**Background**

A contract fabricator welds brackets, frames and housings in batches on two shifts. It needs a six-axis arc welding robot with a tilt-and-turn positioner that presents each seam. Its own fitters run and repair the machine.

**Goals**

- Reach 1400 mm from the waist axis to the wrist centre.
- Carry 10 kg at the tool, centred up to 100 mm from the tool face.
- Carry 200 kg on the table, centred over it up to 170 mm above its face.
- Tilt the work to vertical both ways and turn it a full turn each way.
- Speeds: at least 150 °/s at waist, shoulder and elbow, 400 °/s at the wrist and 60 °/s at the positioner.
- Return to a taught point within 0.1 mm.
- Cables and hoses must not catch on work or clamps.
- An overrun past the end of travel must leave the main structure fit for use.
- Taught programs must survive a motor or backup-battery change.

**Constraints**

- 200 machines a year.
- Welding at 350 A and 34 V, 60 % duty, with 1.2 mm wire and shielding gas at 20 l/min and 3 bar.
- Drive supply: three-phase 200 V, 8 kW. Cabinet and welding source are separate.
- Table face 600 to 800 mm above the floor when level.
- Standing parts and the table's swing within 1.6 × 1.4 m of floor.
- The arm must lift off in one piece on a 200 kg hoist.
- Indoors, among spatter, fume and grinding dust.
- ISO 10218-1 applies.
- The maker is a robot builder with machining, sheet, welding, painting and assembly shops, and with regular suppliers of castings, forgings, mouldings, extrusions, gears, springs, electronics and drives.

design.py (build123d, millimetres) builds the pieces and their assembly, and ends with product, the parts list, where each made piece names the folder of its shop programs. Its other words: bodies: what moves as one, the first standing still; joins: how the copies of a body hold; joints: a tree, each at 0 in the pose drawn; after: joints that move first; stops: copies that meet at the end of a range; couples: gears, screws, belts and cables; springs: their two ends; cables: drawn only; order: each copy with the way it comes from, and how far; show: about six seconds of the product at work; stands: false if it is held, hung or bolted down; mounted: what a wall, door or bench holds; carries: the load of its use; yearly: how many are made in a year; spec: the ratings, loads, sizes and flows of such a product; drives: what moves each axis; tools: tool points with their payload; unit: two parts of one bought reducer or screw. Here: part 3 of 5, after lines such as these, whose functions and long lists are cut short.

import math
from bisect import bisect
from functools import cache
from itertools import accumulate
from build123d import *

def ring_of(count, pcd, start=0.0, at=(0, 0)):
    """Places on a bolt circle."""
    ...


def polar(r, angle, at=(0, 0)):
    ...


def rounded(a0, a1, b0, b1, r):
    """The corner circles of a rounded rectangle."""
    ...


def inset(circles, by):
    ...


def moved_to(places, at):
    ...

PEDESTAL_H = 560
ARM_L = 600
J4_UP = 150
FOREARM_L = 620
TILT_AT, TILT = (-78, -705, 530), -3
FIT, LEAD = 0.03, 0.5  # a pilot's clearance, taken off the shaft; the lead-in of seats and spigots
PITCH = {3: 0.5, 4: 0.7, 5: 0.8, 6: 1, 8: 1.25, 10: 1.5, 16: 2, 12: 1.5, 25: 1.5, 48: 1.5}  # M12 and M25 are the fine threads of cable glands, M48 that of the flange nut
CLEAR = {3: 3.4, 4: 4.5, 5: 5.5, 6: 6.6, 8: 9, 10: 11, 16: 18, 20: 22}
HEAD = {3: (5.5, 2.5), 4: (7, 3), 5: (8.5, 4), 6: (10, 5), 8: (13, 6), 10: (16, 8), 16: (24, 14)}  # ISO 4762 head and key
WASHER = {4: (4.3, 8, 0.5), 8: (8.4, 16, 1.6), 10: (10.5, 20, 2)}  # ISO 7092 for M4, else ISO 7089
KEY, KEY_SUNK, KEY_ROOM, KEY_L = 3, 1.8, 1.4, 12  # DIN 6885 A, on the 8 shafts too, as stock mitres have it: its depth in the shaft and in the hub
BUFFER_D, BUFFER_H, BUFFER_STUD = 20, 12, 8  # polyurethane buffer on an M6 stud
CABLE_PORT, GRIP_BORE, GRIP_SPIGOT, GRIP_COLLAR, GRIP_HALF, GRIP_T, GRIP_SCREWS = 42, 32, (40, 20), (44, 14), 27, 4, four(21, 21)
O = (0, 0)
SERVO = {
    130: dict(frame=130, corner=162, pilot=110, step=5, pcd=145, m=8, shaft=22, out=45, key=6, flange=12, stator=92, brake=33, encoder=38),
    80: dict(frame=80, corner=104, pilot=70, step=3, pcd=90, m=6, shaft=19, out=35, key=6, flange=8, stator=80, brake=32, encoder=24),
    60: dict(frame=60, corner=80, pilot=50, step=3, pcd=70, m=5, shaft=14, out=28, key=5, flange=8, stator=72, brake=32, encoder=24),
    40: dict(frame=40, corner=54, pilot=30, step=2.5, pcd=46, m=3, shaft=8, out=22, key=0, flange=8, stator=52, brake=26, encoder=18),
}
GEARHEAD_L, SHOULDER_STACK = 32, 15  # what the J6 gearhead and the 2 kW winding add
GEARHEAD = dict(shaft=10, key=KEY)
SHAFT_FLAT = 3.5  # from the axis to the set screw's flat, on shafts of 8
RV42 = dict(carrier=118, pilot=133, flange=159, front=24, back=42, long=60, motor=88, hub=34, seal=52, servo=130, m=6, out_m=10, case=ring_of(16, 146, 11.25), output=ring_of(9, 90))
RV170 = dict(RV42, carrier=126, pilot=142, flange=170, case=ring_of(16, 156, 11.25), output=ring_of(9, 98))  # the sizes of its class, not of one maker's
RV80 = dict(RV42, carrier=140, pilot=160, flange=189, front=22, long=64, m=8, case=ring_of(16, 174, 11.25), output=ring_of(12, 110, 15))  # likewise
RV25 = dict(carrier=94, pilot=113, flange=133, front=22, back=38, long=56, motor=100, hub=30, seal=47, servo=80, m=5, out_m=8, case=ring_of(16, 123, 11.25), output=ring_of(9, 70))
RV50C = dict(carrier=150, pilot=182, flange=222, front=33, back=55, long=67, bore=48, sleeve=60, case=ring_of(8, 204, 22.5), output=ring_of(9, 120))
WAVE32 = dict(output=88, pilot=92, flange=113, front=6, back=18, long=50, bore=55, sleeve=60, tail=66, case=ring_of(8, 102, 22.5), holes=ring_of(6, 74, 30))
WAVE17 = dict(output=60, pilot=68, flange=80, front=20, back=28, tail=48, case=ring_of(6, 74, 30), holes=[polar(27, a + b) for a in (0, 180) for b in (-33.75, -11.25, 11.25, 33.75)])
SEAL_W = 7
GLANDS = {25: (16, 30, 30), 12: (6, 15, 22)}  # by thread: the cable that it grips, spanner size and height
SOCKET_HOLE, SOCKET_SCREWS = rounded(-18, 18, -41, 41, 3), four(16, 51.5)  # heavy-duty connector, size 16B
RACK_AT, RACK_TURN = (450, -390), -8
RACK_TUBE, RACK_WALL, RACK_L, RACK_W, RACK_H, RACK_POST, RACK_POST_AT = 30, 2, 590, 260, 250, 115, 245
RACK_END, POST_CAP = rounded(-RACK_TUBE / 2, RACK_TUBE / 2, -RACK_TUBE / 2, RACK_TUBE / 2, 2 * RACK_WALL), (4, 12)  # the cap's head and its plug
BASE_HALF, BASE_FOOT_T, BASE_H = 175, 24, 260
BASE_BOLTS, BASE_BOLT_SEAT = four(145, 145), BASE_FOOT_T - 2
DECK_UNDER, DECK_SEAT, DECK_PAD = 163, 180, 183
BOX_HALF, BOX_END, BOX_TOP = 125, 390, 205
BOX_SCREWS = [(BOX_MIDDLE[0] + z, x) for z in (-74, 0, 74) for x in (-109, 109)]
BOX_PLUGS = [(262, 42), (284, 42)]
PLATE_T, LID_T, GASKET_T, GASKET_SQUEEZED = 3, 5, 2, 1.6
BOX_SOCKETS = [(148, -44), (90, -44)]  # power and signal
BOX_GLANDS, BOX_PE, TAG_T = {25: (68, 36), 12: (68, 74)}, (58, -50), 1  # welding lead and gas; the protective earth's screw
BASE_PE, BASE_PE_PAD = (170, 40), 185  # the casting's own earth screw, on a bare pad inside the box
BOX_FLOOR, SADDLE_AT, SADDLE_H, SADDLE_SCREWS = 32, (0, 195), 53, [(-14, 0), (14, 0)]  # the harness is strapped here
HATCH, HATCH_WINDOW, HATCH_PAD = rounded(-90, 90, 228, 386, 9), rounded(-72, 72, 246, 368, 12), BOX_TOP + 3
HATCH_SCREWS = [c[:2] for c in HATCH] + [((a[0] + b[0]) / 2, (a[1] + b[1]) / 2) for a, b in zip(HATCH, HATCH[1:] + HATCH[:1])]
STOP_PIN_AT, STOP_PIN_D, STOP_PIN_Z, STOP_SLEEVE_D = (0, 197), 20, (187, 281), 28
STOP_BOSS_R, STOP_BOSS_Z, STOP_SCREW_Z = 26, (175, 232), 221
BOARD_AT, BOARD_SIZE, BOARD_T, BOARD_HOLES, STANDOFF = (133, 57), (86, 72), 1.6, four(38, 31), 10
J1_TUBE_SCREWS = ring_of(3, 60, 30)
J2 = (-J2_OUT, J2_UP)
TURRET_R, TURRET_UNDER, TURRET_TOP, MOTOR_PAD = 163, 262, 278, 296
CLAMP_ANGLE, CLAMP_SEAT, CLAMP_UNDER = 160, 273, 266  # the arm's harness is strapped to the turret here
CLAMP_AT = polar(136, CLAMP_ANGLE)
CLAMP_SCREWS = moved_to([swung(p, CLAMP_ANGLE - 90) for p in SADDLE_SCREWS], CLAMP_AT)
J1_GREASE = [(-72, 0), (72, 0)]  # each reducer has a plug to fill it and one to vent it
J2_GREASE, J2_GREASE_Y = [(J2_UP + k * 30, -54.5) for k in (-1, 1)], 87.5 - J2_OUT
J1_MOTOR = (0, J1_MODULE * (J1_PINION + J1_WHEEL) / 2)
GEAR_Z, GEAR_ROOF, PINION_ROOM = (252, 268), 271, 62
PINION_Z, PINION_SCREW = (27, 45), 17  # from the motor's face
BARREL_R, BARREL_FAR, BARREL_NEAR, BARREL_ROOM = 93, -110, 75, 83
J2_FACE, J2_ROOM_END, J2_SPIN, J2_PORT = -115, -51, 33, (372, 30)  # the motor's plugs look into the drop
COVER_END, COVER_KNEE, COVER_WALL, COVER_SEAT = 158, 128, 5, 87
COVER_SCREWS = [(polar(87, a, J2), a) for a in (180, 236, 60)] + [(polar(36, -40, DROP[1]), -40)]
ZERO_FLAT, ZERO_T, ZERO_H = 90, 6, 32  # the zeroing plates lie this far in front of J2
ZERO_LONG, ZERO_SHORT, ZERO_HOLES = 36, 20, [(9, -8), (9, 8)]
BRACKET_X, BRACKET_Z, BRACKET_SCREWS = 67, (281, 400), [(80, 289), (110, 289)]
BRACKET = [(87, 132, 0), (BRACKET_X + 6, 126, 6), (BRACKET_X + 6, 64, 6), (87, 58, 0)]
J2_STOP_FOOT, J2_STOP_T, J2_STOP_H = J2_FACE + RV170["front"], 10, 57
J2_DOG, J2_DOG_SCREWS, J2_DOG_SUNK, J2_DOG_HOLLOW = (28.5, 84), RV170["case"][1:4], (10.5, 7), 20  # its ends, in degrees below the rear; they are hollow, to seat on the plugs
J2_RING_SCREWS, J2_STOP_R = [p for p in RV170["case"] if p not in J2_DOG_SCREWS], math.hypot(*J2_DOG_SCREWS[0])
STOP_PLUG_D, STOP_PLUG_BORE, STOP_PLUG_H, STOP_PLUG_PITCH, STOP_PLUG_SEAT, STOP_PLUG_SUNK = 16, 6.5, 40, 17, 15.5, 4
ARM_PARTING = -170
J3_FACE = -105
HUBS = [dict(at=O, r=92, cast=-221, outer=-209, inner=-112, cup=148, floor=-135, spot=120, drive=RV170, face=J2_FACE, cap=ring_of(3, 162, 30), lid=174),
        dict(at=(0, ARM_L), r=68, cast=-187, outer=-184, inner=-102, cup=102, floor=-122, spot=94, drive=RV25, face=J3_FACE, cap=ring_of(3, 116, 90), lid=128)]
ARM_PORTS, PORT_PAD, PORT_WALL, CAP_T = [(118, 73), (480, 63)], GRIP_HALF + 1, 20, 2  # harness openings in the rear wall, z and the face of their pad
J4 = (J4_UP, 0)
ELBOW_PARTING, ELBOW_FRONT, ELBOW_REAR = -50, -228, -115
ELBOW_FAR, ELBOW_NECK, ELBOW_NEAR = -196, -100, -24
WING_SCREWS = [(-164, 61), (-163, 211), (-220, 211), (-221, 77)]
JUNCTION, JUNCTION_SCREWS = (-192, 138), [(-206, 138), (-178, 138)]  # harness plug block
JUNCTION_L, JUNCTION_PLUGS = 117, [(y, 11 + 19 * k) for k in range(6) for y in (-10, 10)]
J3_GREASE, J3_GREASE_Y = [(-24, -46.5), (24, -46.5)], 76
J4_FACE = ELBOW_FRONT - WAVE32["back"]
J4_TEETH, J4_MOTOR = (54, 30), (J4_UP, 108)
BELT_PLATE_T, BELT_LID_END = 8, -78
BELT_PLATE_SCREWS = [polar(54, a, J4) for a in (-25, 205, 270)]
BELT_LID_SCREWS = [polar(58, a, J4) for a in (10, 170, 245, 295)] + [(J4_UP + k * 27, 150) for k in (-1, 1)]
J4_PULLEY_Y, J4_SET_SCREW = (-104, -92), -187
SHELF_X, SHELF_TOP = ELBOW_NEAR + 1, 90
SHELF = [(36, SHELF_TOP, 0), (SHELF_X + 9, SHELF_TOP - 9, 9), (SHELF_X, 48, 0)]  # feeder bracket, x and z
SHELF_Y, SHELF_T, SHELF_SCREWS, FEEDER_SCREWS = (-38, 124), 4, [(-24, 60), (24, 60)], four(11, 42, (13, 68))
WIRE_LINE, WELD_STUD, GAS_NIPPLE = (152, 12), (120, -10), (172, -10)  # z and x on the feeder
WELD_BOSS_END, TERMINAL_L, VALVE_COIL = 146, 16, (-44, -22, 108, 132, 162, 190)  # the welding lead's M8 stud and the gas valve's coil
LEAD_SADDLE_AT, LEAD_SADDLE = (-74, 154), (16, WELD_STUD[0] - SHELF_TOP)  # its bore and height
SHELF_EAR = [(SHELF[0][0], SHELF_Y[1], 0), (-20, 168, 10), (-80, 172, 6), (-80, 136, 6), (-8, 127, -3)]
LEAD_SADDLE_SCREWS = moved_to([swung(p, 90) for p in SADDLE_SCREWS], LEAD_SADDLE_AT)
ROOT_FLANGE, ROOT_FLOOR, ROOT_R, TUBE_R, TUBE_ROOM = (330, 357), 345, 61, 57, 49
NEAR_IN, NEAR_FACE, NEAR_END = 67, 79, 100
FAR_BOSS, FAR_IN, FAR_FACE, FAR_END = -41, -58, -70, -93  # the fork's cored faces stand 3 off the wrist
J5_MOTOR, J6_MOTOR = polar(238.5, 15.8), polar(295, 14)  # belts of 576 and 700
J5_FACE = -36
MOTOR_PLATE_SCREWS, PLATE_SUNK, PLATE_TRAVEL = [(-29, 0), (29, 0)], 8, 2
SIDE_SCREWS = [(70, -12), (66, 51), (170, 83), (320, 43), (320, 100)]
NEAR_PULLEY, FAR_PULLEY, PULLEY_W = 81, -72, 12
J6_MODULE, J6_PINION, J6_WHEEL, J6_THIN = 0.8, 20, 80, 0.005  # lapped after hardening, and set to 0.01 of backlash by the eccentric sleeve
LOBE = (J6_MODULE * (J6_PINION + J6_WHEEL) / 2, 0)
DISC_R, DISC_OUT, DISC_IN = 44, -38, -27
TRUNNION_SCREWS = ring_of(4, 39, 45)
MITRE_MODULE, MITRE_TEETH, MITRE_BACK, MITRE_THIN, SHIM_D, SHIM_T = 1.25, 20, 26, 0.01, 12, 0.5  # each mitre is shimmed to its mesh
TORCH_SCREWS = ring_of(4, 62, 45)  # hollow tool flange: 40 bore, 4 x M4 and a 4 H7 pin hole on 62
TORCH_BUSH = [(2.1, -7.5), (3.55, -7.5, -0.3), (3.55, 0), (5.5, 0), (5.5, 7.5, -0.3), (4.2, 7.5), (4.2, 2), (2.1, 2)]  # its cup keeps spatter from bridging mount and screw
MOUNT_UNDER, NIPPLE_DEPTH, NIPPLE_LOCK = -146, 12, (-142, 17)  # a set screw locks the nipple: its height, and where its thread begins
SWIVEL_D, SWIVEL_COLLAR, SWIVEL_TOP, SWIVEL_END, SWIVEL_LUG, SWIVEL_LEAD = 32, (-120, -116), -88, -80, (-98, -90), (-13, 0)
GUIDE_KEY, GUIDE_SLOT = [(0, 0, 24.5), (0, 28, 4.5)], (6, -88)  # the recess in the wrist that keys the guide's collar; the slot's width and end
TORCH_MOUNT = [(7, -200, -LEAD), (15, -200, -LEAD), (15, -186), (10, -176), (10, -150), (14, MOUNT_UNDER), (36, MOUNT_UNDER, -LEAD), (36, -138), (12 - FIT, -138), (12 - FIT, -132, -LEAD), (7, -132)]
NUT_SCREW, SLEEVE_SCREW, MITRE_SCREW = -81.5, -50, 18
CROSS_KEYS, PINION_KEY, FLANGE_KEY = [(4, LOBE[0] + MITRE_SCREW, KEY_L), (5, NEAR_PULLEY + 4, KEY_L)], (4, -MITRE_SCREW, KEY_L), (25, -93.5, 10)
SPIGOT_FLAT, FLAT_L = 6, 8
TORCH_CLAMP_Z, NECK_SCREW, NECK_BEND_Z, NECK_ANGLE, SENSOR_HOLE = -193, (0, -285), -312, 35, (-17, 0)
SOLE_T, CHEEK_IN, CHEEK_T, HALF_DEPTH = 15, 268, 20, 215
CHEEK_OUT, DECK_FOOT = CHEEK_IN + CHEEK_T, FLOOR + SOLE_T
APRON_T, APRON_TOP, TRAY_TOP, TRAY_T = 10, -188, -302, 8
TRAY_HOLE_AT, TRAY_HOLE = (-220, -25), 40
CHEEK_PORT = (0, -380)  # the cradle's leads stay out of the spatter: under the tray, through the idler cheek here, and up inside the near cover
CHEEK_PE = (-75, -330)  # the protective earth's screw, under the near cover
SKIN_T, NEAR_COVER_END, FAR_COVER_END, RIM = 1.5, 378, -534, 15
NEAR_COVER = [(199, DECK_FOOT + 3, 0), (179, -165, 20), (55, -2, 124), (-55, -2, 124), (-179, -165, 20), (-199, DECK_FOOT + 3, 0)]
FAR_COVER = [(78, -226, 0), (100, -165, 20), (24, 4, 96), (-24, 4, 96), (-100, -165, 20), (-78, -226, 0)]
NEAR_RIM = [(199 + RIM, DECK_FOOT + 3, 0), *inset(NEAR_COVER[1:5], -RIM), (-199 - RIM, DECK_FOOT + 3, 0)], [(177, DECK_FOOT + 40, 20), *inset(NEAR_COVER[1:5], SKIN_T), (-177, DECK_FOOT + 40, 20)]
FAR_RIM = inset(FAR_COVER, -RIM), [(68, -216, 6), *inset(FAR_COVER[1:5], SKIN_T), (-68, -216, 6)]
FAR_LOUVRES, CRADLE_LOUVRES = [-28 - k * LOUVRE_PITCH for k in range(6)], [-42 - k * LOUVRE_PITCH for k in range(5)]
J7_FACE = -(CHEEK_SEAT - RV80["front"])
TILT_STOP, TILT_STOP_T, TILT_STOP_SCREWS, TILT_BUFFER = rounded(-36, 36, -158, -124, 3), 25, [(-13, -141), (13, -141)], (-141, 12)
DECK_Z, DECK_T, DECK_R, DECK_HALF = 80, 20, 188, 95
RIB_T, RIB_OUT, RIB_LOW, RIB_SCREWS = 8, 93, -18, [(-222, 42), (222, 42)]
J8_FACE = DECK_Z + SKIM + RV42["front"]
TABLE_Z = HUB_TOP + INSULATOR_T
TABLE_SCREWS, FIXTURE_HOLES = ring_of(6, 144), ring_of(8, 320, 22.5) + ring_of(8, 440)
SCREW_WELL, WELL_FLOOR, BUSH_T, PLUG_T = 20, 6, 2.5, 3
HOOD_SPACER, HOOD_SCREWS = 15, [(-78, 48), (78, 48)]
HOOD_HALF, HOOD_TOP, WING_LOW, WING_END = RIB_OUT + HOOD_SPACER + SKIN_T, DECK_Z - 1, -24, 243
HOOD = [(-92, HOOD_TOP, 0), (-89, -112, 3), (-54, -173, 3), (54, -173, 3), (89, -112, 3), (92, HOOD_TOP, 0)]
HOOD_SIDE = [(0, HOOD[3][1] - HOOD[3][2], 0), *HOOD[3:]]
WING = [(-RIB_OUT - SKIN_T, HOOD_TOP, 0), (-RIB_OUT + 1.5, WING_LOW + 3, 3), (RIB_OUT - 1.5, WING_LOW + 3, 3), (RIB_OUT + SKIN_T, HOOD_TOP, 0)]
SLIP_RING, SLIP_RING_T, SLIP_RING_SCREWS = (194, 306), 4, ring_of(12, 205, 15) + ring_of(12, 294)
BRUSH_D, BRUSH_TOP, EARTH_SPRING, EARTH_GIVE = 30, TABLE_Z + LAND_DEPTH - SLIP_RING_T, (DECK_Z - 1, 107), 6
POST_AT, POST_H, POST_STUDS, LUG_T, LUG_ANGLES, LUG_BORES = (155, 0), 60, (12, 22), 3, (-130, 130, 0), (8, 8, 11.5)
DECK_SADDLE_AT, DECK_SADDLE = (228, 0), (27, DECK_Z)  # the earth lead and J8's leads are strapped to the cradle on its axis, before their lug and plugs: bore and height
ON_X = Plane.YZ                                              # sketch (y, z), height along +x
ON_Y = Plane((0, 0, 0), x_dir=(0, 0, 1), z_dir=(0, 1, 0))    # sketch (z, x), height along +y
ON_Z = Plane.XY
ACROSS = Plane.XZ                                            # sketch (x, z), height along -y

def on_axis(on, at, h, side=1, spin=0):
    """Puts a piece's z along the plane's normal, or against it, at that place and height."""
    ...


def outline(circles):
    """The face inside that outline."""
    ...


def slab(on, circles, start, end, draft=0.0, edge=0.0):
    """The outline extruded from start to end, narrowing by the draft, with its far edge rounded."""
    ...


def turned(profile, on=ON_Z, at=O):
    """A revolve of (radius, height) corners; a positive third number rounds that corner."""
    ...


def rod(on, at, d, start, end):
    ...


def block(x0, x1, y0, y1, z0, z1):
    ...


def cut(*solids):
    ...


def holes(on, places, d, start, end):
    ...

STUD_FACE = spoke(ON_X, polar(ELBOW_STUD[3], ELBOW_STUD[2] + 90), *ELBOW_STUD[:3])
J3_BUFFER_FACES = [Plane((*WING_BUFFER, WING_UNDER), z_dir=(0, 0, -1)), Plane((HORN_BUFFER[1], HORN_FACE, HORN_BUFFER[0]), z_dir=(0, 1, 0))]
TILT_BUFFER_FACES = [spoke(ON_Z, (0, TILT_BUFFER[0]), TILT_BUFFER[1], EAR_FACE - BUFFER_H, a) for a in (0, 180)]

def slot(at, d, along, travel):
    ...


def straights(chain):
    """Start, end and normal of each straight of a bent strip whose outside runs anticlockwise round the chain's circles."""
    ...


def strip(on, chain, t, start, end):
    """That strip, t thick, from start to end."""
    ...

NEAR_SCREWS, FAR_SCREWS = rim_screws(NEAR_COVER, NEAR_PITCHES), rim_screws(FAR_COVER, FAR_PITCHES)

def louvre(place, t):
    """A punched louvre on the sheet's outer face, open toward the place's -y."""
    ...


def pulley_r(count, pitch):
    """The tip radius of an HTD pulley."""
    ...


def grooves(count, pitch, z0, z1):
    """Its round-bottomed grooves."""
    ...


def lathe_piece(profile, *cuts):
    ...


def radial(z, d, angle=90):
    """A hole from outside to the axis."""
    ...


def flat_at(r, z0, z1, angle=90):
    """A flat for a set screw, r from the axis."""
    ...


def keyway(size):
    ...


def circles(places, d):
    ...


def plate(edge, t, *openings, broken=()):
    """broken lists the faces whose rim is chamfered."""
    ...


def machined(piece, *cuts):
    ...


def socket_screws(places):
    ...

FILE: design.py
def make_slip_ring():
    return plate([(0, 0, SLIP_RING[1] / 2)], SLIP_RING_T, *circles([O], SLIP_RING[0]), *circles(SLIP_RING_SCREWS, CLEAR[4]))


# ---------------------------------------------------------------- bent sheet
def make_cable_bracket():
    return machined(strip(ON_Z, BRACKET, PLATE_T, *BRACKET_Z), *holes(ON_X, BRACKET_SCREWS, CLEAR[5], 60, 75), *holes(ON_X, [(y, BRACKET_Z[1] - 20) for y, _ in BRACKET_SCREWS], 8, 60, 75))


def make_feeder_shelf():
    with BuildPart() as part:
        add(strip(ACROSS, SHELF, SHELF_T, -SHELF_Y[1], -SHELF_Y[0]))
        add(slab(ON_Z, [*SHELF_EAR, (SHELF[1][0], SHELF_Y[1], 0), (SHELF[1][0], 0, 0)], SHELF_TOP - SHELF_T, SHELF_TOP))
        cut(*holes(ON_X, SHELF_SCREWS, CLEAR[6], -30, -10), *holes(ON_Z, FEEDER_SCREWS + LEAD_SADDLE_SCREWS, CLEAR[5], 80, 95))
    return part.part


def make_near_panel():
    return plate(NEAR_COVER, SKIN_T)


def make_far_panel():
    return plate(FAR_COVER, SKIN_T)


def make_near_rim():
    return plate(NEAR_RIM[0], SKIN_T, NEAR_RIM[1], *circles(NEAR_SCREWS, CLEAR[5]))


def make_far_rim():
    return plate(FAR_RIM[0], SKIN_T, FAR_RIM[1], *circles(FAR_SCREWS, CLEAR[5]))


NEAR_BAND, FAR_BAND = (CHEEK_OUT + SKIN_T, NEAR_COVER_END - SKIN_T), (FAR_COVER_END + SKIN_T, -CHEEK_OUT - SKIN_T)


def make_near_band():
    with BuildPart() as part:
        add(strip(ON_X, NEAR_COVER, SKIN_T, *NEAR_BAND))
    return part.part


def make_far_band():
    with BuildPart() as part:
        add(strip(ON_X, FAR_COVER, SKIN_T, *FAR_BAND))
        for side in (-1, 1):
            for z in FAR_LOUVRES:
                louvre(Plane((sum(FAR_BAND) / 2, side * (FAR_COVER[1][0] + FAR_COVER[1][2]), z), x_dir=(-side, 0, 0), z_dir=(0, side, 0)).location, SKIN_T)
    return part.part


def make_hood_panel():
    with BuildPart() as part:
        add(plate(HOOD, SKIN_T, *circles(HOOD_SCREWS, CLEAR[5])))
        for z in CRADLE_LOUVRES:
            louvre(Pos(0, z, SKIN_T), SKIN_T)
    return part.part


def make_hood_side():
    return machined(strip(ACROSS, HOOD_SIDE, SKIN_T, SKIN_T - HOOD_HALF, HOOD_HALF - SKIN_T), block(-100, 100, -RIB_OUT, RIB_OUT, WING_LOW + SKIN_T, 100))


def make_hood_wing():
    return machined(strip(ON_X, WING, SKIN_T, HOOD[-1][0], WING_END), rod(ACROSS, RIB_SCREWS[1], CLEAR[5], -100, 100))


# ---------------------------------------------------------------- bought parts
def socket_key(af, z0, z1):
    return slab(ON_Z, [(*p, 0) for p in ring_of(6, af / math.cos(math.pi / 6))], z0, z1)


@cache
def make_screw(kind, m, long):
    """ISO 4762 cap screw, ISO 7380 button head or ISO 4026 set screw."""
    d, key, tip = HEAD[m][0], HEAD[m][1], 0.6 * PITCH[m]
    shank = [(0, -long), (m / 2, -long, -tip), (m / 2, 0)]
    if kind == "Set screw":
        return lathe_piece([*shank, (0, 0)], socket_key(m / 2, -0.45 * min(m, long), 1))
    if kind == "Button screw":
        return lathe_piece([*shank, (0.95 * m, 0), (0.95 * m, 0.1 * m), (0.75 * m, 0.38 * m, 0.4 * m), (0.4 * m, 0.55 * m), (0, 0.55 * m)], socket_key(0.6 * m, 0.2 * m, m))
    return lathe_piece([*shank, (d / 2, 0), (d / 2, m, -0.1 * m), (0, m)], socket_key(key, 0.45 * m, m + 1))


def ring(bore, outside, z0, z1):
    return lathe_piece([(bore / 2, z0), (outside / 2, z0), (outside / 2, z1), (bore / 2, z1)])


@cache
def make_bearing(bore, outside, wide, balls=0):
    race = (bore + 0.317 * (outside - bore)) / 2
    track = lambda r: [(r, 0), *[(r, wide / 2 - balls), (r + balls, wide / 2), (r, wide / 2 + balls)] * bool(balls), (r, wide)]
    return lathe_piece([(bore / 2, wide), (bore / 2, 0), *track(race)]), lathe_piece([(outside / 2, 0, -0.3), (outside / 2, wide, -0.3), *track(race + 0.05)[::-1]])


@cache
def make_lip_seal(shaft, outside, wide=SEAL_W):
    """As fitted: its rubber rim is sold 0.2 over size, and its lip 1 under."""
    a, b = shaft / 2, outside / 2
    return lathe_piece([(a + 1.5, 0), (b, 0), (b, wide, -0.4), (b - 1.5, wide), (b - 1.5, 1.5), (a + 2.5, 1.5), (a + 2, wide - 1), (a + 0.8, wide - 1), (a, wide - 2.5)])


@cache
def make_cord_ring(r, cord):
    with BuildPart(mode=Mode.PRIVATE) as part:
        Torus(r, cord / 2)
    return part.part


def make_o_ring(pilot):
    return make_cord_ring(pilot / 2 - 0.6, 2)


def o_ring_groove(pilot, z):
    return ring(pilot - 3.2, pilot + 2, z - 1.35, z + 1.35)


def make_washer(m):
    return ring(*WASHER[m][:2], 0, WASHER[m][2])


def make_key(long):
    return slab(ON_X, slot(O, KEY - 0.02, 90, (long - KEY) / 2), 0, KEY)


def make_dowel(d, long):
    return lathe_piece([(0, 0), (d / 2, 0, -0.1 * d), (d / 2, long, -0.1 * d), (0, long)])


def make_buffer():
    return lathe_piece([(0, -BUFFER_STUD), (3, -BUFFER_STUD, -0.6), (3, 0), (BUFFER_D / 2, 0), (BUFFER_D / 2, BUFFER_H, 2), (0, BUFFER_H)])


def make_stop_plug():
    return lathe_piece([(STOP_PLUG_BORE / 2, 0), (STOP_PLUG_D / 2, 0, -0.6), (STOP_PLUG_D / 2, STOP_PLUG_H, -0.6), (STOP_PLUG_BORE / 2, STOP_PLUG_H)])


def make_stop_sleeve():
    return ring(STOP_PIN_D - 0.4, STOP_SLEEVE_D, STOP_BOSS_Z[1], STOP_PIN_Z[1] - 1)


def make_post_cap():
    head, plug = POST_CAP
    with BuildPart() as part:
        add(slab(ON_Z, RACK_END, 0, head, 0, 1.5))
        add(slab(ON_Z, inset(RACK_END, RACK_WALL - 0.1), 0, -plug))
    return part.part


def make_table_plug():
    return lathe_piece([(0, 0), (SCREW_WELL / 2 + 0.2, 0, -0.6), (SCREW_WELL / 2 + 0.2, PLUG_T), (0, PLUG_T)])


def make_earth_brush():
    return lathe_piece([(0, EARTH_SPRING[1]), (BRUSH_D / 2, EARTH_SPRING[1], -LEAD), (BRUSH_D / 2, BRUSH_TOP, -0.3), (0, BRUSH_TOP)])


def make_earth_post():
    """A standoff insulator; its two studs don't meet inside it."""
    up, down = POST_STUDS
    with BuildPart() as part:
        add(turned([(0, -POST_H - down), (4, -POST_H - down, -0.8), (4, -POST_H), (11, -POST_H), (11, 0), (4, 0), (4, up, -0.8), (0, up)]))
        add(socket_key(24, -POST_H / 2 - 5, -POST_H / 2 + 5))
    return part.part


def make_tray_grommet():
    r = TRAY_HOLE / 2
    return lathe_piece([(r - 3, -TRAY_T - 2), (r + 2, -TRAY_T - 2, -1), (r + 2, -TRAY_T), (r, -TRAY_T), (r, 0), (r + 3, 0), (r + 3, 3, 2), (r - 3, 3)])


def make_harness_grommet():
    """Its flange lies on z = 0; its two halves, drawn as one, squeeze a rubber lining onto the harness."""
    (spigot, deep), (collar, high) = GRIP_SPIGOT, GRIP_COLLAR
    with BuildPart() as part:
        add(plate(rounded(-GRIP_HALF, GRIP_HALF, -GRIP_HALF, GRIP_HALF, 6), GRIP_T, *circles([O], GRIP_BORE + 2), *circles(GRIP_SCREWS, CLEAR[4])))
        add(turned([(GRIP_BORE / 2, -deep, 2), (spigot / 2, -deep, -1), (spigot / 2, 0), (collar / 2, 0), (collar / 2, high, 1), (GRIP_BORE / 2, high, 3)]))
    return part.part


def make_gland(m):
    bore, af, high = GLANDS[m]
    with BuildPart() as part:
        add(turned([(0, -8), (m / 2, -8, -0.9), (m / 2, high, 0.2 * m), (0, high)]))
        add([socket_key(af, 0, 0.16 * high), socket_key(af, 0.3 * high, 0.75 * high)])
        cut(rod(ON_Z, O, bore, -9, high + 1))
    return part.part


def make_saddle(bore, high):
    with BuildPart(mode=Mode.PRIVATE) as part:
        add(slab(ON_Y, [(0, 22, 0), (0, -22, 0), (high, 0, bore / 2 + 2.5)], -8, 8))
        cut(rod(ON_Y, (high, 0), bore, -9, 9), *holes(ON_Z, SADDLE_SCREWS, 5, 0, 12))
    return part.part


def make_earth_tag():
    with BuildPart() as part:
        add(plate([(0, 0, 5), (10, 0, 3)], TAG_T, *circles([O], 5.3)))
        add(turned([(2, 8), (3, 8), (3, 18), (2, 18)], ON_X, (0, 3)))
    return part.part


def make_sleeve_gland():
    return lathe_piece([(10, -9), (12.5, -9, -1), (12.5, 0), (19, 0), (19, 30, 3), (15, 30), (15, 6), (10, 6)])


def make_end_cap():
    return lathe_piece([(0, -1.5), (13.5, -1.5), (13.5, -5), (15, -5, -0.4), (15, 0), (0, 0)])


def make_nut(m, af, high):
    return machined(socket_key(af, 0, high), rod(ON_Z, O, m, -1, high + 1))


def make_spacer(m, af, long, stud, depth):
    with BuildPart() as part:
        add(socket_key(af, 0, long))
        add(rod(ON_Z, O, m, -stud, 0))
        cut(rod(ON_Z, O, m, long - depth, long))
    return part.part


def make_cable_lug(bore):
    r = bore / 2 + 2
    with BuildPart() as part:
        add(plate([(0, 0, 9), (26, 0, r)], LUG_T, *circles([O], 8.4)))
        add(turned([(bore / 2, 20), (r, 20), (r, 40), (bore / 2, 40)], ON_X, (0, 2.5 - r)))
    return part.part


def make_junction():
    """Its foot is z = 0; the plugs' mouths look along y."""
    with BuildPart() as part:
        add(slab(ON_Z, rounded(-21, 21, -14, 14, 2), 0, JUNCTION_L))
        cut(*holes(ON_Z, [(y - JUNCTION[0], 0) for y, _ in JUNCTION_SCREWS], 4, 0, 10))
        cut(*[block(x - 8, x + 8, y - 1, y + 1, z - 8, z + 8) for y, plugs in ((-14, JUNCTION_PLUGS[:2]), (14, JUNCTION_PLUGS)) for x, z in plugs])
    return part.part


def make_socket(power):
    """Bulkhead housing with its keyed insert and locking pegs; a power socket has two modules of four heavy contacts."""
    heavy = [(x, y) for x in (-10.5, -3.5, 3.5, 10.5) for y in (-30, -12)] * power
    with BuildPart() as part:
        add(plate(rounded(-21.5, 21.5, -56.5, 56.5, 4), 4, *circles(SOCKET_SCREWS, CLEAR[4])))
        add(slab(ON_Z, rounded(-19, 19, -45, 45, 5), 4, 29))
        add(slab(ON_Z, inset(SOCKET_HOLE, 1), -14, 0))
        add([rod(ON_X, (y, 18), 7, -24, 24) for y in (-24, 24)])
        cut(slab(ON_Z, rounded(-16, 16, -41, 41, 3), 14, 30) - block(-17, -13, 10, 14, 0, 40))
        cut(*holes(ON_Z, heavy, 5, 4, 15), *holes(ON_Z, [(x, 9 * k) for x in (-7, 7) for k in range(0 if power else -3, 4)], 3, 4, 15))
    return part.part


def servo_length(size, longer=0):
    s = SERVO[size]
    return s["stator"] + s["brake"] + s["encoder"] + longer


@cache
def make_servo(size, longer=0, geared=False):
    """Stator, rotor, brake and encoder of a servo motor; its face is z = 0 and its shaft points up. The two keyed sockets are on the encoder's cap."""
    s, half = {**SERVO[size], **(GEARHEAD if geared else {})}, size / 2
    flat = (s["pcd"] / 2 - HEAD[s["m"]][0] / 2 - 0.5) * math.sqrt(2) - half
    octagon = [(x, y, 0) for a, b in ((1, 0), (0, 1), (-1, 0), (0, -1)) for x, y in ((a * half + b * flat, b * half - a * flat), (a * half - b * flat, b * half + a * flat))]
    neck, core, journal = -s["flange"] - longer * geared, 0.26 * size, s["shaft"] / 2 + 2
    back = -s["stator"] - longer
    cap, end = back - s["brake"], -servo_length(size, longer)
    with BuildPart(mode=Mode.PRIVATE) as stator:
        add(slab(ON_Z, rounded(-half, half, -half, half, 0), -s["flange"], 0) & rod(ON_Z, O, s["corner"], -20, 0))
        add(slab(ON_Z, octagon, back, -s["flange"]))
        add(turned([(0, 0), (s["pilot"] / 2 - FIT / 2, 0), (s["pilot"] / 2 - FIT / 2, s["step"], -LEAD), (0, s["step"])]))
        cut(rod(ON_Z, O, 2 * core + 1, back + 6, neck - 6), rod(ON_Z, O, 2 * journal + 0.06, back, 10), *holes(ON_Z, ring_of(4, s["pcd"], 45), CLEAR[s["m"]], -20, 1))
        cut(*[block(half - 0.025 * size, half + 1, -0.03 * size, 0.03 * size, back + 6, neck - 8).moved(Rot(0, 0, a)) for a in (0, 90, 180, 270)])
    shoulder, r = (7 if size in (130, 40) else s["step"] + 2), s["shaft"] / 2 - FIT / 4
    with BuildPart(mode=Mode.PRIVATE) as rotor:
        add(turned([(0, cap - 4), (journal, cap - 4), (journal, back + 6.5), (core, back + 6.5), (core, neck - 6.5), (journal, neck - 6.5), (journal, shoulder), (r, shoulder), (r, s["out"], -LEAD), (0, s["out"])]))
        if s["key"]:
            add(block(0, r + 0.4 * s["key"], 0.01 - s["key"] / 2, s["key"] / 2 - 0.01, shoulder + (2 if geared else 6), s["out"] - (1 if geared else 3)))
        else:
            cut(flat_at(SHAFT_FLAT, shoulder + 2, s["out"]))
        if size > 60:
            cut(rod(ON_Z, O, 6, s["out"] - 16, s["out"]))
    with BuildPart(mode=Mode.PRIVATE) as brake:
        add(slab(ON_Z, octagon, cap, back))
        cut(rod(ON_Z, O, 2 * journal + 1, cap, back), ring(0.4 * size, 0.8 * size, back - 0.3 * s["brake"], back))
    with BuildPart(mode=Mode.PRIVATE) as encoder:
        if size == 130:
            add(turned([(0, end), (42, end, 6), (42, cap), (0, cap)]))
            add([rod(ON_Y, (cap - 14, x), d, 30, 60) for x, d in ((-14, 24), (16, 18))])
        else:
            add(slab(ON_Z, octagon, cap, end + 6) + slab(ON_Z, rounded(-0.3 * size, 0.3 * size, -0.4 * size, 0.1 * size, 3), end + 6, end + 2))
            add([slab(ON_Z, rounded(x - 0.13 * size, x + 0.13 * size, 0.16 * size, 0.49 * size, 1), end + 6, end) for x in (-0.16 * size, 0.16 * size)])
        cut(rod(ON_Z, O, 0.5 * size, cap - 0.45 * s["encoder"], cap))
    return stator.part, rotor.part, brake.part, encoder.part


def make_cycloid(u):
    """Case, carrier and input gear of a solid two-stage cycloidal reducer; the output face is z = 0."""
    s, pilot, hub = SERVO[u["servo"]], u["pilot"] / 2 - FIT / 2, u["hub"] / 2
    tip, inner = u["motor"] - s["out"], u["carrier"] / 2
    case = lathe_piece([(inner + 0.05, 4), (pilot, 4, -LEAD), (pilot, u["front"]), (u["flange"] / 2, u["front"]), (u["flange"] / 2, u["back"]), (pilot, u["back"]), (pilot, u["long"], -LEAD), (inner + 0.05, u["long"])],
                       o_ring_groove(u["pilot"], u["back"] + 6), *holes(ON_Z, u["case"], CLEAR[u["m"]], 0, 60))
    carrier = lathe_piece([(0, 0), (inner - FIT / 2, 0, -LEAD), (inner - FIT / 2, u["long"] - 2), (hub + 1, u["long"] - 2), (hub + 1, 36), (10.5, 36), (10.5, tip - 27 if tip < 50 else 22), (0, tip - 27 if tip < 50 else 22)],
                          *holes(ON_Z, u["output"], u["out_m"], 0, 20))
    shoulder = u["motor"] - (7 if u["servo"] == 130 else s["step"] + 2)
    pinion = lathe_piece([(3.3, 24), (10, 24), (10, 38), (hub, 38, -1), (hub, shoulder, -LEAD), (s["shaft"] / 2, shoulder), (s["shaft"] / 2, tip), (3.3, tip)],
                         block(0, s["shaft"] / 2 + 2.8, -3, 3, tip + 2, shoulder), *([rod(ON_Z, O, 11, 20, tip - 19)] if tip > 50 else []))
    return case, carrier, pinion


def make_hollow_cycloid():
    """Case, carrier and centre sleeve of the waist's reducer; the carrier's foot is z = 0."""
    u, pilot = RV50C, RV50C["pilot"] / 2 - FIT / 2
    inner, bore, sleeve, gear_seat = u["carrier"] / 2, u["bore"] / 2, u["sleeve"] / 2, GEAR_Z[0] - DECK_SEAT
    case = lathe_piece([(inner + 0.05, 6), (pilot, 6), (pilot, u["front"]), (u["flange"] / 2, u["front"]), (u["flange"] / 2, u["back"]), (pilot, u["back"]), (pilot, u["long"], -LEAD), (inner + 0.05, u["long"])],
                       o_ring_groove(u["pilot"], u["back"] + 5), *holes(ON_Z, u["case"], CLEAR[8], 0, 70))
    carrier = lathe_piece([(bore, 0), (inner - FIT / 2, 0, -LEAD), (inner - FIT / 2, u["long"] - 1), (sleeve + 0.05, u["long"] - 1), (sleeve + 0.05, 41), (bore, 41)], *holes(ON_Z, u["output"], 10, 0, 22))
    with BuildPart(mode=Mode.PRIVATE) as centre:
        add(turned([(bore, 42), (sleeve, 42), (sleeve, gear_seat - 4), (35, gear_seat - 4), (35, gear_seat), (sleeve, gear_seat), (sleeve, GEAR_ROOF + 10 - DECK_SEAT, -LEAD), (bore, GEAR_ROOF + 10 - DECK_SEAT)]))
        add(block(sleeve - 2, sleeve + 3, -3.99, 3.99, gear_seat, gear_seat + 15))
    return case, carrier, centre.part


def make_hollow_wave():
    """Case, output and wave generator of the J4 strain wave reducer; the output face is z = 0."""
    u, bore = WAVE32, WAVE32["bore"] / 2
    out, pilot = u["output"] / 2 - 0.5, u["pilot"] / 2 - FIT / 2
    case = lathe_piece([(out + 0.05, u["front"]), (u["flange"] / 2 - FIT / 2, u["front"], -LEAD), (u["flange"] / 2 - FIT / 2, u["back"]), (pilot, u["back"]), (pilot, u["long"], -LEAD), (34.05, u["long"]), (34.05, 21), (out + 0.05, 21)],
                       *holes(ON_Z, u["case"], CLEAR[5], 0, 20))
    output = lathe_piece([(bore, 0, -LEAD), (out, 0), (out, 20.5), (34.2, 20.5), (34.2, 16), (bore, 16)], *holes(ON_Z, u["holes"], 6, 0, 15))
    wave = lathe_piece([(bore, 16.3), (34, 16.3), (34, 52), (u["sleeve"] / 2 - FIT / 2, 52), (u["sleeve"] / 2 - FIT / 2, u["tail"], -LEAD), (bore, u["tail"])])
    return case, output, wave


def make_wrist_wave():
    """Case, output and wave generator of the J5 strain wave reducer."""
    u, out = WAVE17, WAVE17["output"] / 2
    case = lathe_piece([(out + 0.05, 3), (u["pilot"] / 2 - FIT / 2, 3, -LEAD), (u["pilot"] / 2 - FIT / 2, u["front"]), (u["flange"] / 2, u["front"]), (u["flange"] / 2, u["back"]), (28, u["back"]), (26, 32), (6.05, 32), (6.05, 24.5), (out + 0.05, 24.5)],
                       *holes(ON_Z, u["case"], CLEAR[3], 10, 40))
    output = lathe_piece([(0, 0), (out - FIT / 2, 0, -LEAD), (out - FIT / 2, 24), (21, 24), (21, 10), (0, 10)], *holes(ON_Z, u["holes"], 3, 0, 9))
    wave = lathe_piece([(0, 11), (20.5, 11), (20.5, 23.5), (6, 23.5), (6, 33), (4 - FIT / 4, 33), (4 - FIT / 4, u["tail"], -LEAD), (0, u["tail"])], flat_at(SHAFT_FLAT, 36, u["tail"]))
    return case, output, wave


@cache
def make_pulley(count, pitch, bore, boss, outer_flange=True):
    """Flanged HTD pulley, from z = 0, behind a boss that long; its set screw lies among the teeth. A belt slides off one that has no outer flange."""
    r, wide, key = pulley_r(count, pitch), PULLEY_W + 2 * (bore > 10), {10: (KEY, 5 + KEY_ROOM), 14: (5, 9.3)}.get(bore)
    rim = [(r, wide - 1), (r + 2, wide - 1), (r + 2, wide)] if outer_flange else [(r, wide)]
    return lathe_piece([(bore / 2, -boss), (0.74 * bore, -boss), (0.74 * bore, 0), (r + 2, 0), (r + 2, 1), (r, 1), *rim, (bore / 2, wide)],
                       *grooves(count, pitch, 1, wide - outer_flange), radial(wide / 2, 4), *([keyway(key)] if key else []))


def make_belt(wheels, pitch, wide):
    """An HTD belt round two wheels (place, teeth); its teeth are drawn on the free spans."""
    tips = [(*at, pulley_r(count, pitch)) for at, count in wheels]
    with BuildPart(mode=Mode.PRIVATE) as part:
        with BuildSketch():
            add(outline(inset(tips, -0.36 * pitch)))
            add(outline(tips), mode=Mode.SUBTRACT)
            for p, q, a in straights(tips + tips[:1]):
                with Locations(*[polar(k * pitch, a + 90, polar(-0.1 * pitch, a, p)) for k in range(4, int(math.dist(p, q) / pitch) - 3)]):
                    Circle(0.27 * pitch)
        extrude(amount=wide)
    return part.part


def make_mitre_gear():
    """Straight bevel gear with spherical involute flanks, 20 degrees; its cone's apex is the origin."""
    step, cone, back = 360 / MITRE_TEETH, math.pi / 4, MITRE_BACK - SHIM_T
    base = math.asin(math.sin(cone) * math.cos(math.radians(20)))
    involute = lambda a: math.acos(math.cos(a) / math.cos(base)) / math.sin(base) - math.acos(math.tan(base) / math.tan(a))
    half_gap = lambda r: step / 4 + math.degrees(MITRE_THIN / (MITRE_MODULE * MITRE_TEETH) + involute(max(math.atan(r), base + 1e-6)) - involute(cone))
    flanks = [[polar(r, way * half_gap(r)) for r in (0.838, 0.89, 0.94, 1, 1.07, 1.14, 1.2)] for way in (-1, 1)]
    sides = lambda z: [[Vector(x * z, y * z, z) for x, y in flank] for flank in flanks]
    gap = lambda a, b: Wire([Edge.make_spline(a), Edge.make_line(a[-1], b[-1]), Edge.make_spline(b[::-1]), Edge.make_line(b[0], a[0])])
    cutter = Solid.make_loft([gap(*sides(z)) for z in (7, 14.5)], True)
    return lathe_piece([(4, 9.8), (7.7, 9.8), (9.35, 8.15), (13.35, 11.65), (10.5, 14.5), (9, 14.5), (9, 22), (7, 22), (7, back), (4, back)],
                       *[cutter.moved(Rot(0, 0, step * k)) for k in range(MITRE_TEETH)], radial(MITRE_SCREW, 4), keyway((KEY, 4 + KEY_ROOM)))


def make_feeder():
    """Drive block with its gear motor, one of the rolls, and the outlet of a four-roll wire feeder."""
    z, x = WIRE_LINE
    with BuildPart(mode=Mode.PRIVATE) as drive:
        add(slab(ON_Z, rounded(-6, 32, 16, 120, 6), SHELF_TOP, SHELF_TOP + 12))
        add(slab(ON_X, rounded(4, 138, SHELF_TOP + 6, 204, 22), -22, 3, 0, 2))
        add(turned([(0, -96), (26, -96, 4), (26, -84), (36, -84, 3), (36, -22), (0, -22)], ON_X, (70, 140)))
        add([block(3, 24, y, y + 16, 136, 168) for y in (6, 120)])
        add(slab(ON_X, [(18, 196, 7), (120, 196, 7)], 3, 20))
        add(turned([(0, 168), (4, 168), (4, 200), (10, 202), (11, 238, 3), (0, 238)], ON_Z, (x, 128)))  # pressure knob
        add([rod(ON_Y, (z, x), 12, 136, 152), rod(ON_Y, WELD_STUD, 18, 136, WELD_BOSS_END), rod(ON_Y, WELD_STUD, 8, 136, WELD_BOSS_END + TERMINAL_L), rod(ON_Y, GAS_NIPPLE, 9, 136, 148), block(*VALVE_COIL)])
        add([turned([(0, 3), (5, 3), (5, 20), (11, 20), (11, 27, 2), (0, 27)], ON_X, p) for p in FEED_ROLLS])
        add([block(4, 19, y + 4, y + 6.5, h - 1.99, h + 1.99) for y, h in FEED_ROLLS])
        cut(rod(ON_Y, (z, x), 4, 0, 160), rod(ON_Y, GAS_NIPPLE, 4, 130, 150), *holes(ON_Z, FEEDER_SCREWS, 5, SHELF_TOP, SHELF_TOP + 10))
    roll = lathe_piece([(5, 3), (17.4, 3, -1), (17.4, 8), (16.6, 9), (17.4, 10), (17.4, 20, -1), (5, 20)], *holes(ON_Z, ring_of(6, 28), 3, 17, 21), keyway((4, 6.8)))
    outlet = lathe_piece([(4, -24), (10, -24, -1), (10, -8), (13, -8), (13, 4), (8, 4), (8, 6), (4, 6)])
    return drive.part, roll, outlet


FEED_ROLLS = [(y, WIRE_LINE[0] + k * 18) for y in (48, 94) for k in (-1, 1)]
NECK_RADIUS = 65
NECK_END = Pos(0, NECK_RADIUS, NECK_BEND_Z) * Rot(NECK_ANGLE, 0, 0) * Pos(0, -NECK_RADIUS, 0)


def make_swivel():
    """Rotor and housing of the torch cable's rotary joint. The rotor screws into the top of the mount, and the sensor's lead leaves by the nose of its collar."""
    top, (under, upper), r = TORCH_MOUNT[-1][1], SWIVEL_COLLAR, SWIVEL_D / 2
    journal = lambda play: [(7 + play, upper + 2 * play), (7 + play, -106 - play), (9 + play, -106 - play), (9 + play, -100 + play), (7 + play, -100 + play), (7 + play, SWIVEL_TOP - 4 + play), (3, SWIVEL_TOP - 4 + play)]
    with BuildPart(mode=Mode.PRIVATE) as rotor:
        add(turned([(3, top - NIPPLE_DEPTH), (8, top - NIPPLE_DEPTH, -1.2), (8, top), (9, top), (9, under), (r, under), (r, upper), *journal(0)]))
        add([socket_key(19, top, under) - rod(ON_Z, O, 12, top, under), block(SENSOR_HOLE[0] - 2, -12, -4, 4, under, upper)])
    with BuildPart(mode=Mode.PRIVATE) as housing:
        add(turned([(r, upper + 2 * FIT, -LEAD), (r, SWIVEL_TOP, -LEAD), (10.5, SWIVEL_TOP), (10.5, SWIVEL_END), (3, SWIVEL_END), *journal(FIT)[::-1]]))
        add(block(0.1 - GUIDE_SLOT[0] / 2, GUIDE_SLOT[0] / 2 - 0.1, -19, 2 - r, *SWIVEL_LUG))
    return rotor.part, housing.part

def make_torch():
    """Shock sensor, its boot, neck clamp, swan neck, union nut, gas nozzle and contact tip of a gas-cooled torch."""
    sensor = lathe_piece([(3, -246), (17, -246, -1), (17, -238, 3), (9, -234), (9, -200), (7 - FIT / 2, -200), (7 - FIT / 2, -178, -LEAD), (3, -178)], flat_at(SPIGOT_FLAT, TORCH_CLAMP_Z - FLAT_L / 2, TORCH_CLAMP_Z + FLAT_L / 2, 45))
    boot = lathe_piece([(3, -257), (14, -257), (18, -254, 2), (18, -246, 1), (3, -246)])
    with BuildPart(mode=Mode.PRIVATE) as clamp:
        add(turned([(0, -274), (12, -274), (12, -257), (0, -257)]))
        add(slab(ON_Z, rounded(-15, 15, -15, 15, 5), -272, -296, 0, 2))
        cut(rod(ON_Z, O, 6, -300, -250), rod(ON_X, NECK_SCREW, 6, 4, 16))
    with BuildPart(mode=Mode.PRIVATE) as neck:
        add(ring(6, 18, NECK_BEND_Z, -296))
        with BuildSketch(Plane.XY.offset(NECK_BEND_Z)):
            Circle(9)
            Circle(3, mode=Mode.SUBTRACT)
        revolve(axis=Axis((0, NECK_RADIUS, NECK_BEND_Z), (1, 0, 0)), revolution_arc=NECK_ANGLE)
        add(ring(6, 18, -32, 0).moved(NECK_END))
    nut = lathe_piece([(3, -46), (10, -46), (10, -32, -1), (3, -32)])
    nozzle = lathe_piece([(8, -46), (9.5, -46), (9.5, -66), (9, -66), (9, -68), (9.5, -68), (9.5, -100), (8, -112), (6.5, -112), (8, -100)])
    tip = lathe_piece([(0, -126), (0.6, -126), (0.6, -114), (2, -114), (3.5, -108), (3.5, -76), (5, -76), (5, -46), (3, -46), (3, -72), (0, -72)], *[radial(-66, 3, a) for a in (0, 90, 180, 270)])
    return sensor, boot, clamp.part, neck.part, nut, nozzle, tip


# ---------------------------------------------------------------- where things stand
FLIP, HALF_TURN = Rot(180, 0, 0), Rot(0, 0, 180)
AT_BASE = Pos(0, 0, PEDESTAL_H)
AT_J2 = AT_BASE * Pos(0, *J2)
AT_J3 = AT_J2 * Pos(0, 0, ARM_L)
AT_WRIST = AT_J3 * Pos(0, -FOREARM_L, J4_UP)
AT_FRAME = Pos(*TILT_AT)
AT_CRADLE = AT_FRAME * Rot(TILT, 0, 0)
AT_RACK = Pos(*RACK_AT) * Rot(0, 0, RACK_TURN)
AT_LID = AT_BASE * on_axis(ON_Y, O, BOX_END + GASKET_SQUEEZED + LID_T)
AT_BOARD = AT_BASE * on_axis(ON_Y, BOARD_AT, BOX_END + GASKET_SQUEEZED - STANDOFF, -1)
AT_HATCH = AT_BASE * Pos(0, 0, HATCH_PAD + GASKET_SQUEEZED)
AT_STOP = AT_J2 * on_axis(ON_X, O, J2_STOP_FOOT, -1)
AT_APRON = AT_FRAME * on_axis(ON_Y, O, HALF_DEPTH)
AT_LOBE = AT_WRIST * Pos(*LOBE) * Rot(0, 0, 180 / J6_PINION)
AT_CROSS = AT_WRIST * ON_X.location
AT_TILT_STOP = AT_FRAME * on_axis(ON_X, O, CHEEK_IN - TILT_STOP_T)
AT_POST = AT_CRADLE * Pos(*POST_AT, DECK_Z)
# Each reducer's output face, z toward its motor
DRIVE = {1: AT_BASE * Pos(0, 0, DECK_SEAT), 2: AT_J2 * on_axis(ON_X, O, J2_FACE), 3: AT_J3 * on_axis(ON_X, O, J3_FACE), 4: AT_J3 * on_axis(ON_Y, J4, J4_FACE),
         5: AT_WRIST * on_axis(ON_X, O, J5_FACE, -1), 7: AT_FRAME * HALF_TURN * on_axis(ON_X, O, -J7_FACE), 8: AT_CRADLE * on_axis(ON_Z, O, J8_FACE, -1)}
TILT_OUTPUT = AT_CRADLE * HALF_TURN * on_axis(ON_X, O, -J7_FACE)
CYCLOIDS = {2: RV170, 3: RV25, 7: RV80, 8: RV42}
INPUT = {k: DRIVE[k] * Rot(0, 0, spin) for k, spin in ((2, J2_SPIN), (3, 180), (7, 45), (8, 45))}
# Each motor's face, z along its shaft
MOTOR = {1: AT_BASE * on_axis(ON_Z, J1_MOTOR, MOTOR_PAD, -1), 4: AT_J3 * on_axis(ON_Y, J4_MOTOR, ELBOW_REAR, 1, -90), 5: AT_WRIST * on_axis(ON_X, J5_MOTOR, FAR_FACE + PLATE_SUNK, -1),
         6: AT_WRIST * on_axis(ON_X, J6_MOTOR, NEAR_FACE - PLATE_SUNK, 1, 180), **{k: INPUT[k] * Pos(0, 0, u["motor"]) * FLIP for k, u in CYCLOIDS.items()}}
STATOR = {**MOTOR, 1: MOTOR[1] * Rot(0, 0, -90)}  # the waist motor's plugs look at the cable bracket
LARGE, STRONG = (1, 8), (2, 7)  # the axes of the 1.5 kW and of the 2 kW motor
LONGER = {**dict.fromkeys(STRONG, SHOULDER_STACK), 6: GEARHEAD_L}
PULLEY_SEAT = Pos(0, 0, 10)
PULLEYS = [MOTOR[5] * PULLEY_SEAT, MOTOR[6] * PULLEY_SEAT, AT_CROSS * Pos(0, 0, NEAR_PULLEY)]
J5_PULLEY = DRIVE[5] * Pos(0, 0, J5_FACE - FAR_PULLEY)
MITRES = [AT_LOBE * FLIP, AT_CROSS * Pos(0, 0, LOBE[0])]
KEYS = [frame * Pos(r - KEY_SUNK, 0, z) for frame, (r, z, _) in ((AT_LOBE, PINION_KEY), *((AT_CROSS, key) for key in CROSS_KEYS), (AT_WRIST, FLANGE_KEY))]
BUFFERS = [frame * face.location for frame, faces in ((AT_J3, J3_BUFFER_FACES), (AT_TILT_STOP, TILT_BUFFER_FACES)) for face in faces]
SADDLES = [AT_BASE * Pos(*SADDLE_AT, BOX_FLOOR), AT_BASE * Pos(*CLAMP_AT, CLAMP_SEAT) * Rot(0, 0, CLAMP_ANGLE - 90)]
LUGS = [AT_POST * Pos(0, 0, -POST_H - k * LUG_T) * Rot(0, 0, a) for k, a in enumerate(LUG_ANGLES, 1)]
LEAD_LUG = AT_J3 * on_axis(ON_Y, WELD_STUD, WELD_BOSS_END + LUG_T, -1, 90)
TERMINALS = [LEAD_LUG * FLIP, LUGS[2] * FLIP]  # on each lie a washer, a conical washer and a nut
AT_LEAD_SADDLE, AT_DECK_SADDLE = AT_J3 * Pos(*LEAD_SADDLE_AT, SHELF_TOP) * Rot(0, 0, 90), AT_CRADLE * Pos(*DECK_SADDLE_AT, DECK_Z) * FLIP * Rot(0, 0, 90)
GRIPS = [*(AT_J2 * on_axis(ON_Y, (z, ARM_PARTING), y) for z, y in ARM_PORTS), AT_FRAME * on_axis(ON_X, CHEEK_PORT, CHEEK_OUT)]
# Each earth tag lies between two toothed washers, as thick as itself
EARTH_TAGS = [AT_LID * on_axis(ON_Z, BOX_PE, -LID_T - TAG_T, -1, 90), AT_FRAME * on_axis(ON_X, CHEEK_PE, CHEEK_OUT + TAG_T, 1, -20), AT_BASE * on_axis(ON_Y, BASE_PE, BASE_PE_PAD + TAG_T, 1, -120)]
ZERO_PLATES = [AT_J2 * on_axis(ACROSS, (BARREL_FAR, 0), ZERO_FLAT), AT_J2 * on_axis(ACROSS, (HUBS[0]["inner"], 0), ZERO_FLAT, 1, 180)]
SIDES = (Rot(0, 0, 0), HALF_TURN)


def heads(frame, on, places, h, side=1):
    """Screws whose heads bear at that height, on that side of the plane."""
    return [frame * on_axis(on, p, h, side) for p in places]


def pressing(frame, z, r, long, angle=90):
    """A radial screw whose tip bears on a shaft of radius r."""
    return [frame * Rot(0, 0, angle) * on_axis(ON_X, (0, z), r + long)]


def over(washers, m):
    """Screws whose heads bear on those washers."""
    return [at * Pos(0, 0, WASHER[m][2]) for at in washers]


def motor_screws(k, size):
    return heads(MOTOR[k], ON_Z, ring_of(4, SERVO[size]["pcd"], 45), -SERVO[size]["flange"], -1)


WASHERS = {10: heads(AT_J2, ON_X, RV170["output"], HUBS[0]["floor"], -1), 8: heads(AT_J3, ON_X, RV25["output"], HUBS[1]["floor"], -1)}
TORCH_BUSHES, TABLE_BUSHES = heads(AT_WRIST, ON_Z, TORCH_SCREWS, MOUNT_UNDER, -1), heads(AT_CRADLE, ON_Z, TABLE_SCREWS, TABLE_Z + WELL_FLOOR)
TORCH_WASHERS, TABLE_WASHERS = [at * Pos(0, 0, TORCH_BUSH[-1][1]) for at in TORCH_BUSHES], [at * Pos(0, 0, BUSH_T) for at in TABLE_BUSHES]
CAP, BUTTON, SET = "Cap screw", "Button screw", "Set screw"
# The reducers' screws are class 12.9. Screws are set with threadlocker, plugs and those through the connector plate with thread sealant; motor flanges and lids lie on liquid gasket
# Every set of screws: its body, kind, thread, length and places
SCREWS = {
    "base": ("ground", CAP, 16, 55, heads(AT_BASE, ON_Z, BASE_BOLTS, BASE_BOLT_SEAT)),
    "J1 carrier": ("ground", CAP, 10, 35, heads(AT_BASE, ON_Z, RV50C["output"], DECK_UNDER, -1)),
    "J1 tube": ("ground", CAP, 4, 12, heads(AT_BASE, ON_Z, J1_TUBE_SCREWS, DECK_UNDER - 4, -1)),
    "box plugs": ("ground", SET, 8, 8, heads(AT_BASE, ON_X, BOX_PLUGS, BOX_HALF)),
    "saddle": ("ground", BUTTON, 5, 16, heads(AT_BASE, ON_Z, moved_to(SADDLE_SCREWS, SADDLE_AT), BASE_FOOT_T, -1)),
    "box lid": ("ground", BUTTON, 5, 12, heads(AT_LID, ON_Z, BOX_SCREWS, 0)),
    "hatch": ("ground", BUTTON, 5, 10, heads(AT_HATCH, ON_Z, HATCH_SCREWS, PLATE_T)),
    "stop pin": ("ground", SET, 6, 16, pressing(AT_BASE * Pos(*STOP_PIN_AT), STOP_SCREW_Z, STOP_PIN_D / 2 - FIT, 16)),
    "box sockets": ("ground", CAP, 4, 8, heads(AT_LID, ON_Z, socket_screws(BOX_SOCKETS), 4)),
    "box earth": ("ground", CAP, 5, 8, heads(EARTH_TAGS[0], ON_Z, [O], 2 * TAG_T)),
    "cheek earth": ("ground", CAP, 5, 10, heads(EARTH_TAGS[1], ON_Z, [O], 2 * TAG_T)),
    "base earth": ("ground", CAP, 5, 10, heads(EARTH_TAGS[2], ON_Z, [O], 2 * TAG_T)),
    "board": ("ground", CAP, 3, 6, heads(AT_BOARD, ON_Z, BOARD_HOLES, BOARD_T)),
    "J1 case": ("turret", CAP, 8, 35, heads(DRIVE[1], ON_Z, RV50C["case"], RV50C["front"], -1)),
    "J1 motor": ("turret", CAP, 8, 25, motor_screws(1, 130)),
    "J1 pinion": ("J1 rotor", SET, 6, 8, pressing(MOTOR[1], PINION_SCREW, 11, 8)),
    "J1 grease": ("turret", SET, 6, 6, heads(AT_BASE, ON_Z, J1_GREASE, GEAR_ROOF + 6)),
    "J2 grease": ("turret", SET, 6, 6, heads(AT_BASE, ON_Y, J2_GREASE, J2_GREASE_Y - 2)),
    "bracket": ("turret", CAP, 5, 10, heads(AT_BASE, ON_X, BRACKET_SCREWS, BRACKET_X + PLATE_T)),
    "turret saddle": ("turret", BUTTON, 5, 16, heads(AT_BASE, ON_Z, CLAMP_SCREWS, CLAMP_UNDER, -1)),
    "shoulder stop": ("turret", CAP, 6, 80, heads(AT_STOP, ON_Z, J2_DOG_SCREWS, J2_STOP_H - J2_DOG_SUNK[1])),
    "J2 case": ("turret", CAP, 6, 40, heads(AT_STOP, ON_Z, J2_RING_SCREWS, J2_STOP_T)),
    "J2 motor": ("turret", CAP, 8, 25, motor_screws(2, 130)),
    "shoulder cover": ("turret", CAP, 4, 20, heads(AT_BASE, ON_X, [p for p, _ in COVER_SCREWS], COVER_SEAT)),
    "long zero plate": ("turret", CAP, 4, 10, heads(ZERO_PLATES[0], ON_Z, ZERO_HOLES, ZERO_T)),
    "short zero plate": ("lower arm", CAP, 4, 10, heads(ZERO_PLATES[1], ON_Z, ZERO_HOLES, ZERO_T)),
    "arm bushes": ("lower arm", CAP, 4, 12, [p for at in GRIPS[:2] for p in heads(at, ON_Z, GRIP_SCREWS, GRIP_T)]),
    "J2 carrier": ("lower arm", CAP, 10, 35, over(WASHERS[10], 10)),
    "J3 carrier": ("lower arm", CAP, 8, 30, over(WASHERS[8], 8)),
    "shoulder cap": ("lower arm", BUTTON, 4, 10, heads(AT_J2, ON_X, HUBS[0]["cap"], HUBS[0]["outer"] - CAP_T, -1)),
    "elbow cap": ("lower arm", BUTTON, 4, 10, heads(AT_J3, ON_X, HUBS[1]["cap"], HUBS[1]["outer"] - CAP_T, -1)),
    "J3 case": ("elbow", CAP, 5, 30, heads(DRIVE[3], ON_Z, RV25["case"], RV25["front"], -1)),
    "J3 motor": ("elbow", CAP, 6, 20, motor_screws(3, 80)),
    "J3 grease": ("elbow", SET, 6, 6, heads(AT_J3, ON_Y, J3_GREASE, J3_GREASE_Y - 2.5)),
    "elbow stud": ("elbow", SET, 8, 16, heads(AT_J3, STUD_FACE, [O], 8)),
    "elbow lid": ("elbow", BUTTON, 4, 10, heads(AT_J3, ON_X, WING_SCREWS, ELBOW_FAR - CAP_T, -1)),
    "junction": ("elbow", BUTTON, 4, 10, heads(AT_J3, ON_X, JUNCTION_SCREWS, ELBOW_FAR - CAP_T, -1)),
    "J4 case": ("elbow", CAP, 5, 35, heads(AT_J3, ON_Y, moved_to(WAVE32["case"], J4), ELBOW_FRONT - 23, -1)),
    "J4 motor": ("elbow", CAP, 5, 16, motor_screws(4, 60)),
    "belt plate": ("elbow", CAP, 5, 16, heads(AT_J3, ON_Y, BELT_PLATE_SCREWS, ELBOW_REAR + BELT_PLATE_T)),
    "belt lid": ("elbow", CAP, 4, 30, heads(AT_J3, ON_Y, BELT_LID_SCREWS, ELBOW_REAR + BELT_PLATE_T + 23)),
    "shelf": ("elbow", CAP, 6, 14, heads(AT_J3, ON_X, SHELF_SCREWS, SHELF_X + SHELF_T)),
    "feeder": ("elbow", CAP, 5, 12, heads(AT_J3, ON_Z, FEEDER_SCREWS, SHELF_TOP - SHELF_T, -1)),
    "lead saddle": ("elbow", BUTTON, 5, 12, heads(AT_J3, ON_Z, LEAD_SADDLE_SCREWS, SHELF_TOP - SHELF_T, -1)),
    "hollow pulley": ("J4 wave", SET, 4, 5, [p for a in (0, 90) for p in pressing(AT_J3 * on_axis(ON_Y, J4, 0), J4_SET_SCREW, 30 - FIT / 2, 5, a)]),
    "J4 pulley": ("J4 rotor", SET, 4, 8, pressing(MOTOR[4] * PULLEY_SEAT, PULLEY_W / 2 + 1, 7, 8)),
    "J4 output": ("forearm", CAP, 6, 40, heads(AT_WRIST, ON_Y, WAVE32["holes"], ROOT_FLOOR, -1)),
    "J5 case": ("forearm", CAP, 3, 16, heads(DRIVE[5], ON_Z, WAVE17["case"], WAVE17["back"])),
    **{f"J{k} motor": ("forearm", CAP, 3, 12, motor_screws(k, 40)) for k in (5, 6)},
    **{f"J{k} plate": ("forearm", CAP, 4, 10, heads(MOTOR[k], ON_Z, MOTOR_PLATE_SCREWS, PLATE_T)) for k in (5, 6)},
    "near arm cover": ("forearm", CAP, 4, 20, heads(AT_WRIST, ON_X, SIDE_SCREWS, NEAR_FACE + 14)),
    "far arm cover": ("forearm", CAP, 4, 20, heads(AT_WRIST, ON_X, SIDE_SCREWS, FAR_FACE - 14, -1)),
    **{name: (body, SET, 4, 8, pressing(at, PULLEY_W / 2, r, 8))
       for name, body, at, r in zip(("J5 pulley", "J6 pulley", "cross pulley", "wave pulley"), ("J5 rotor", "J6 rotor", "J6 cross shaft", "J5 wave"), [*PULLEYS, J5_PULLEY], (SHAFT_FLAT, 5, 5, SHAFT_FLAT))},
    "J5 output": ("wrist", CAP, 3, 16, heads(AT_WRIST, ON_X, WAVE17["holes"], DISC_IN)),
    "trunnion": ("wrist", CAP, 3, 16, heads(AT_WRIST, ON_X, TRUNNION_SCREWS, 74)),
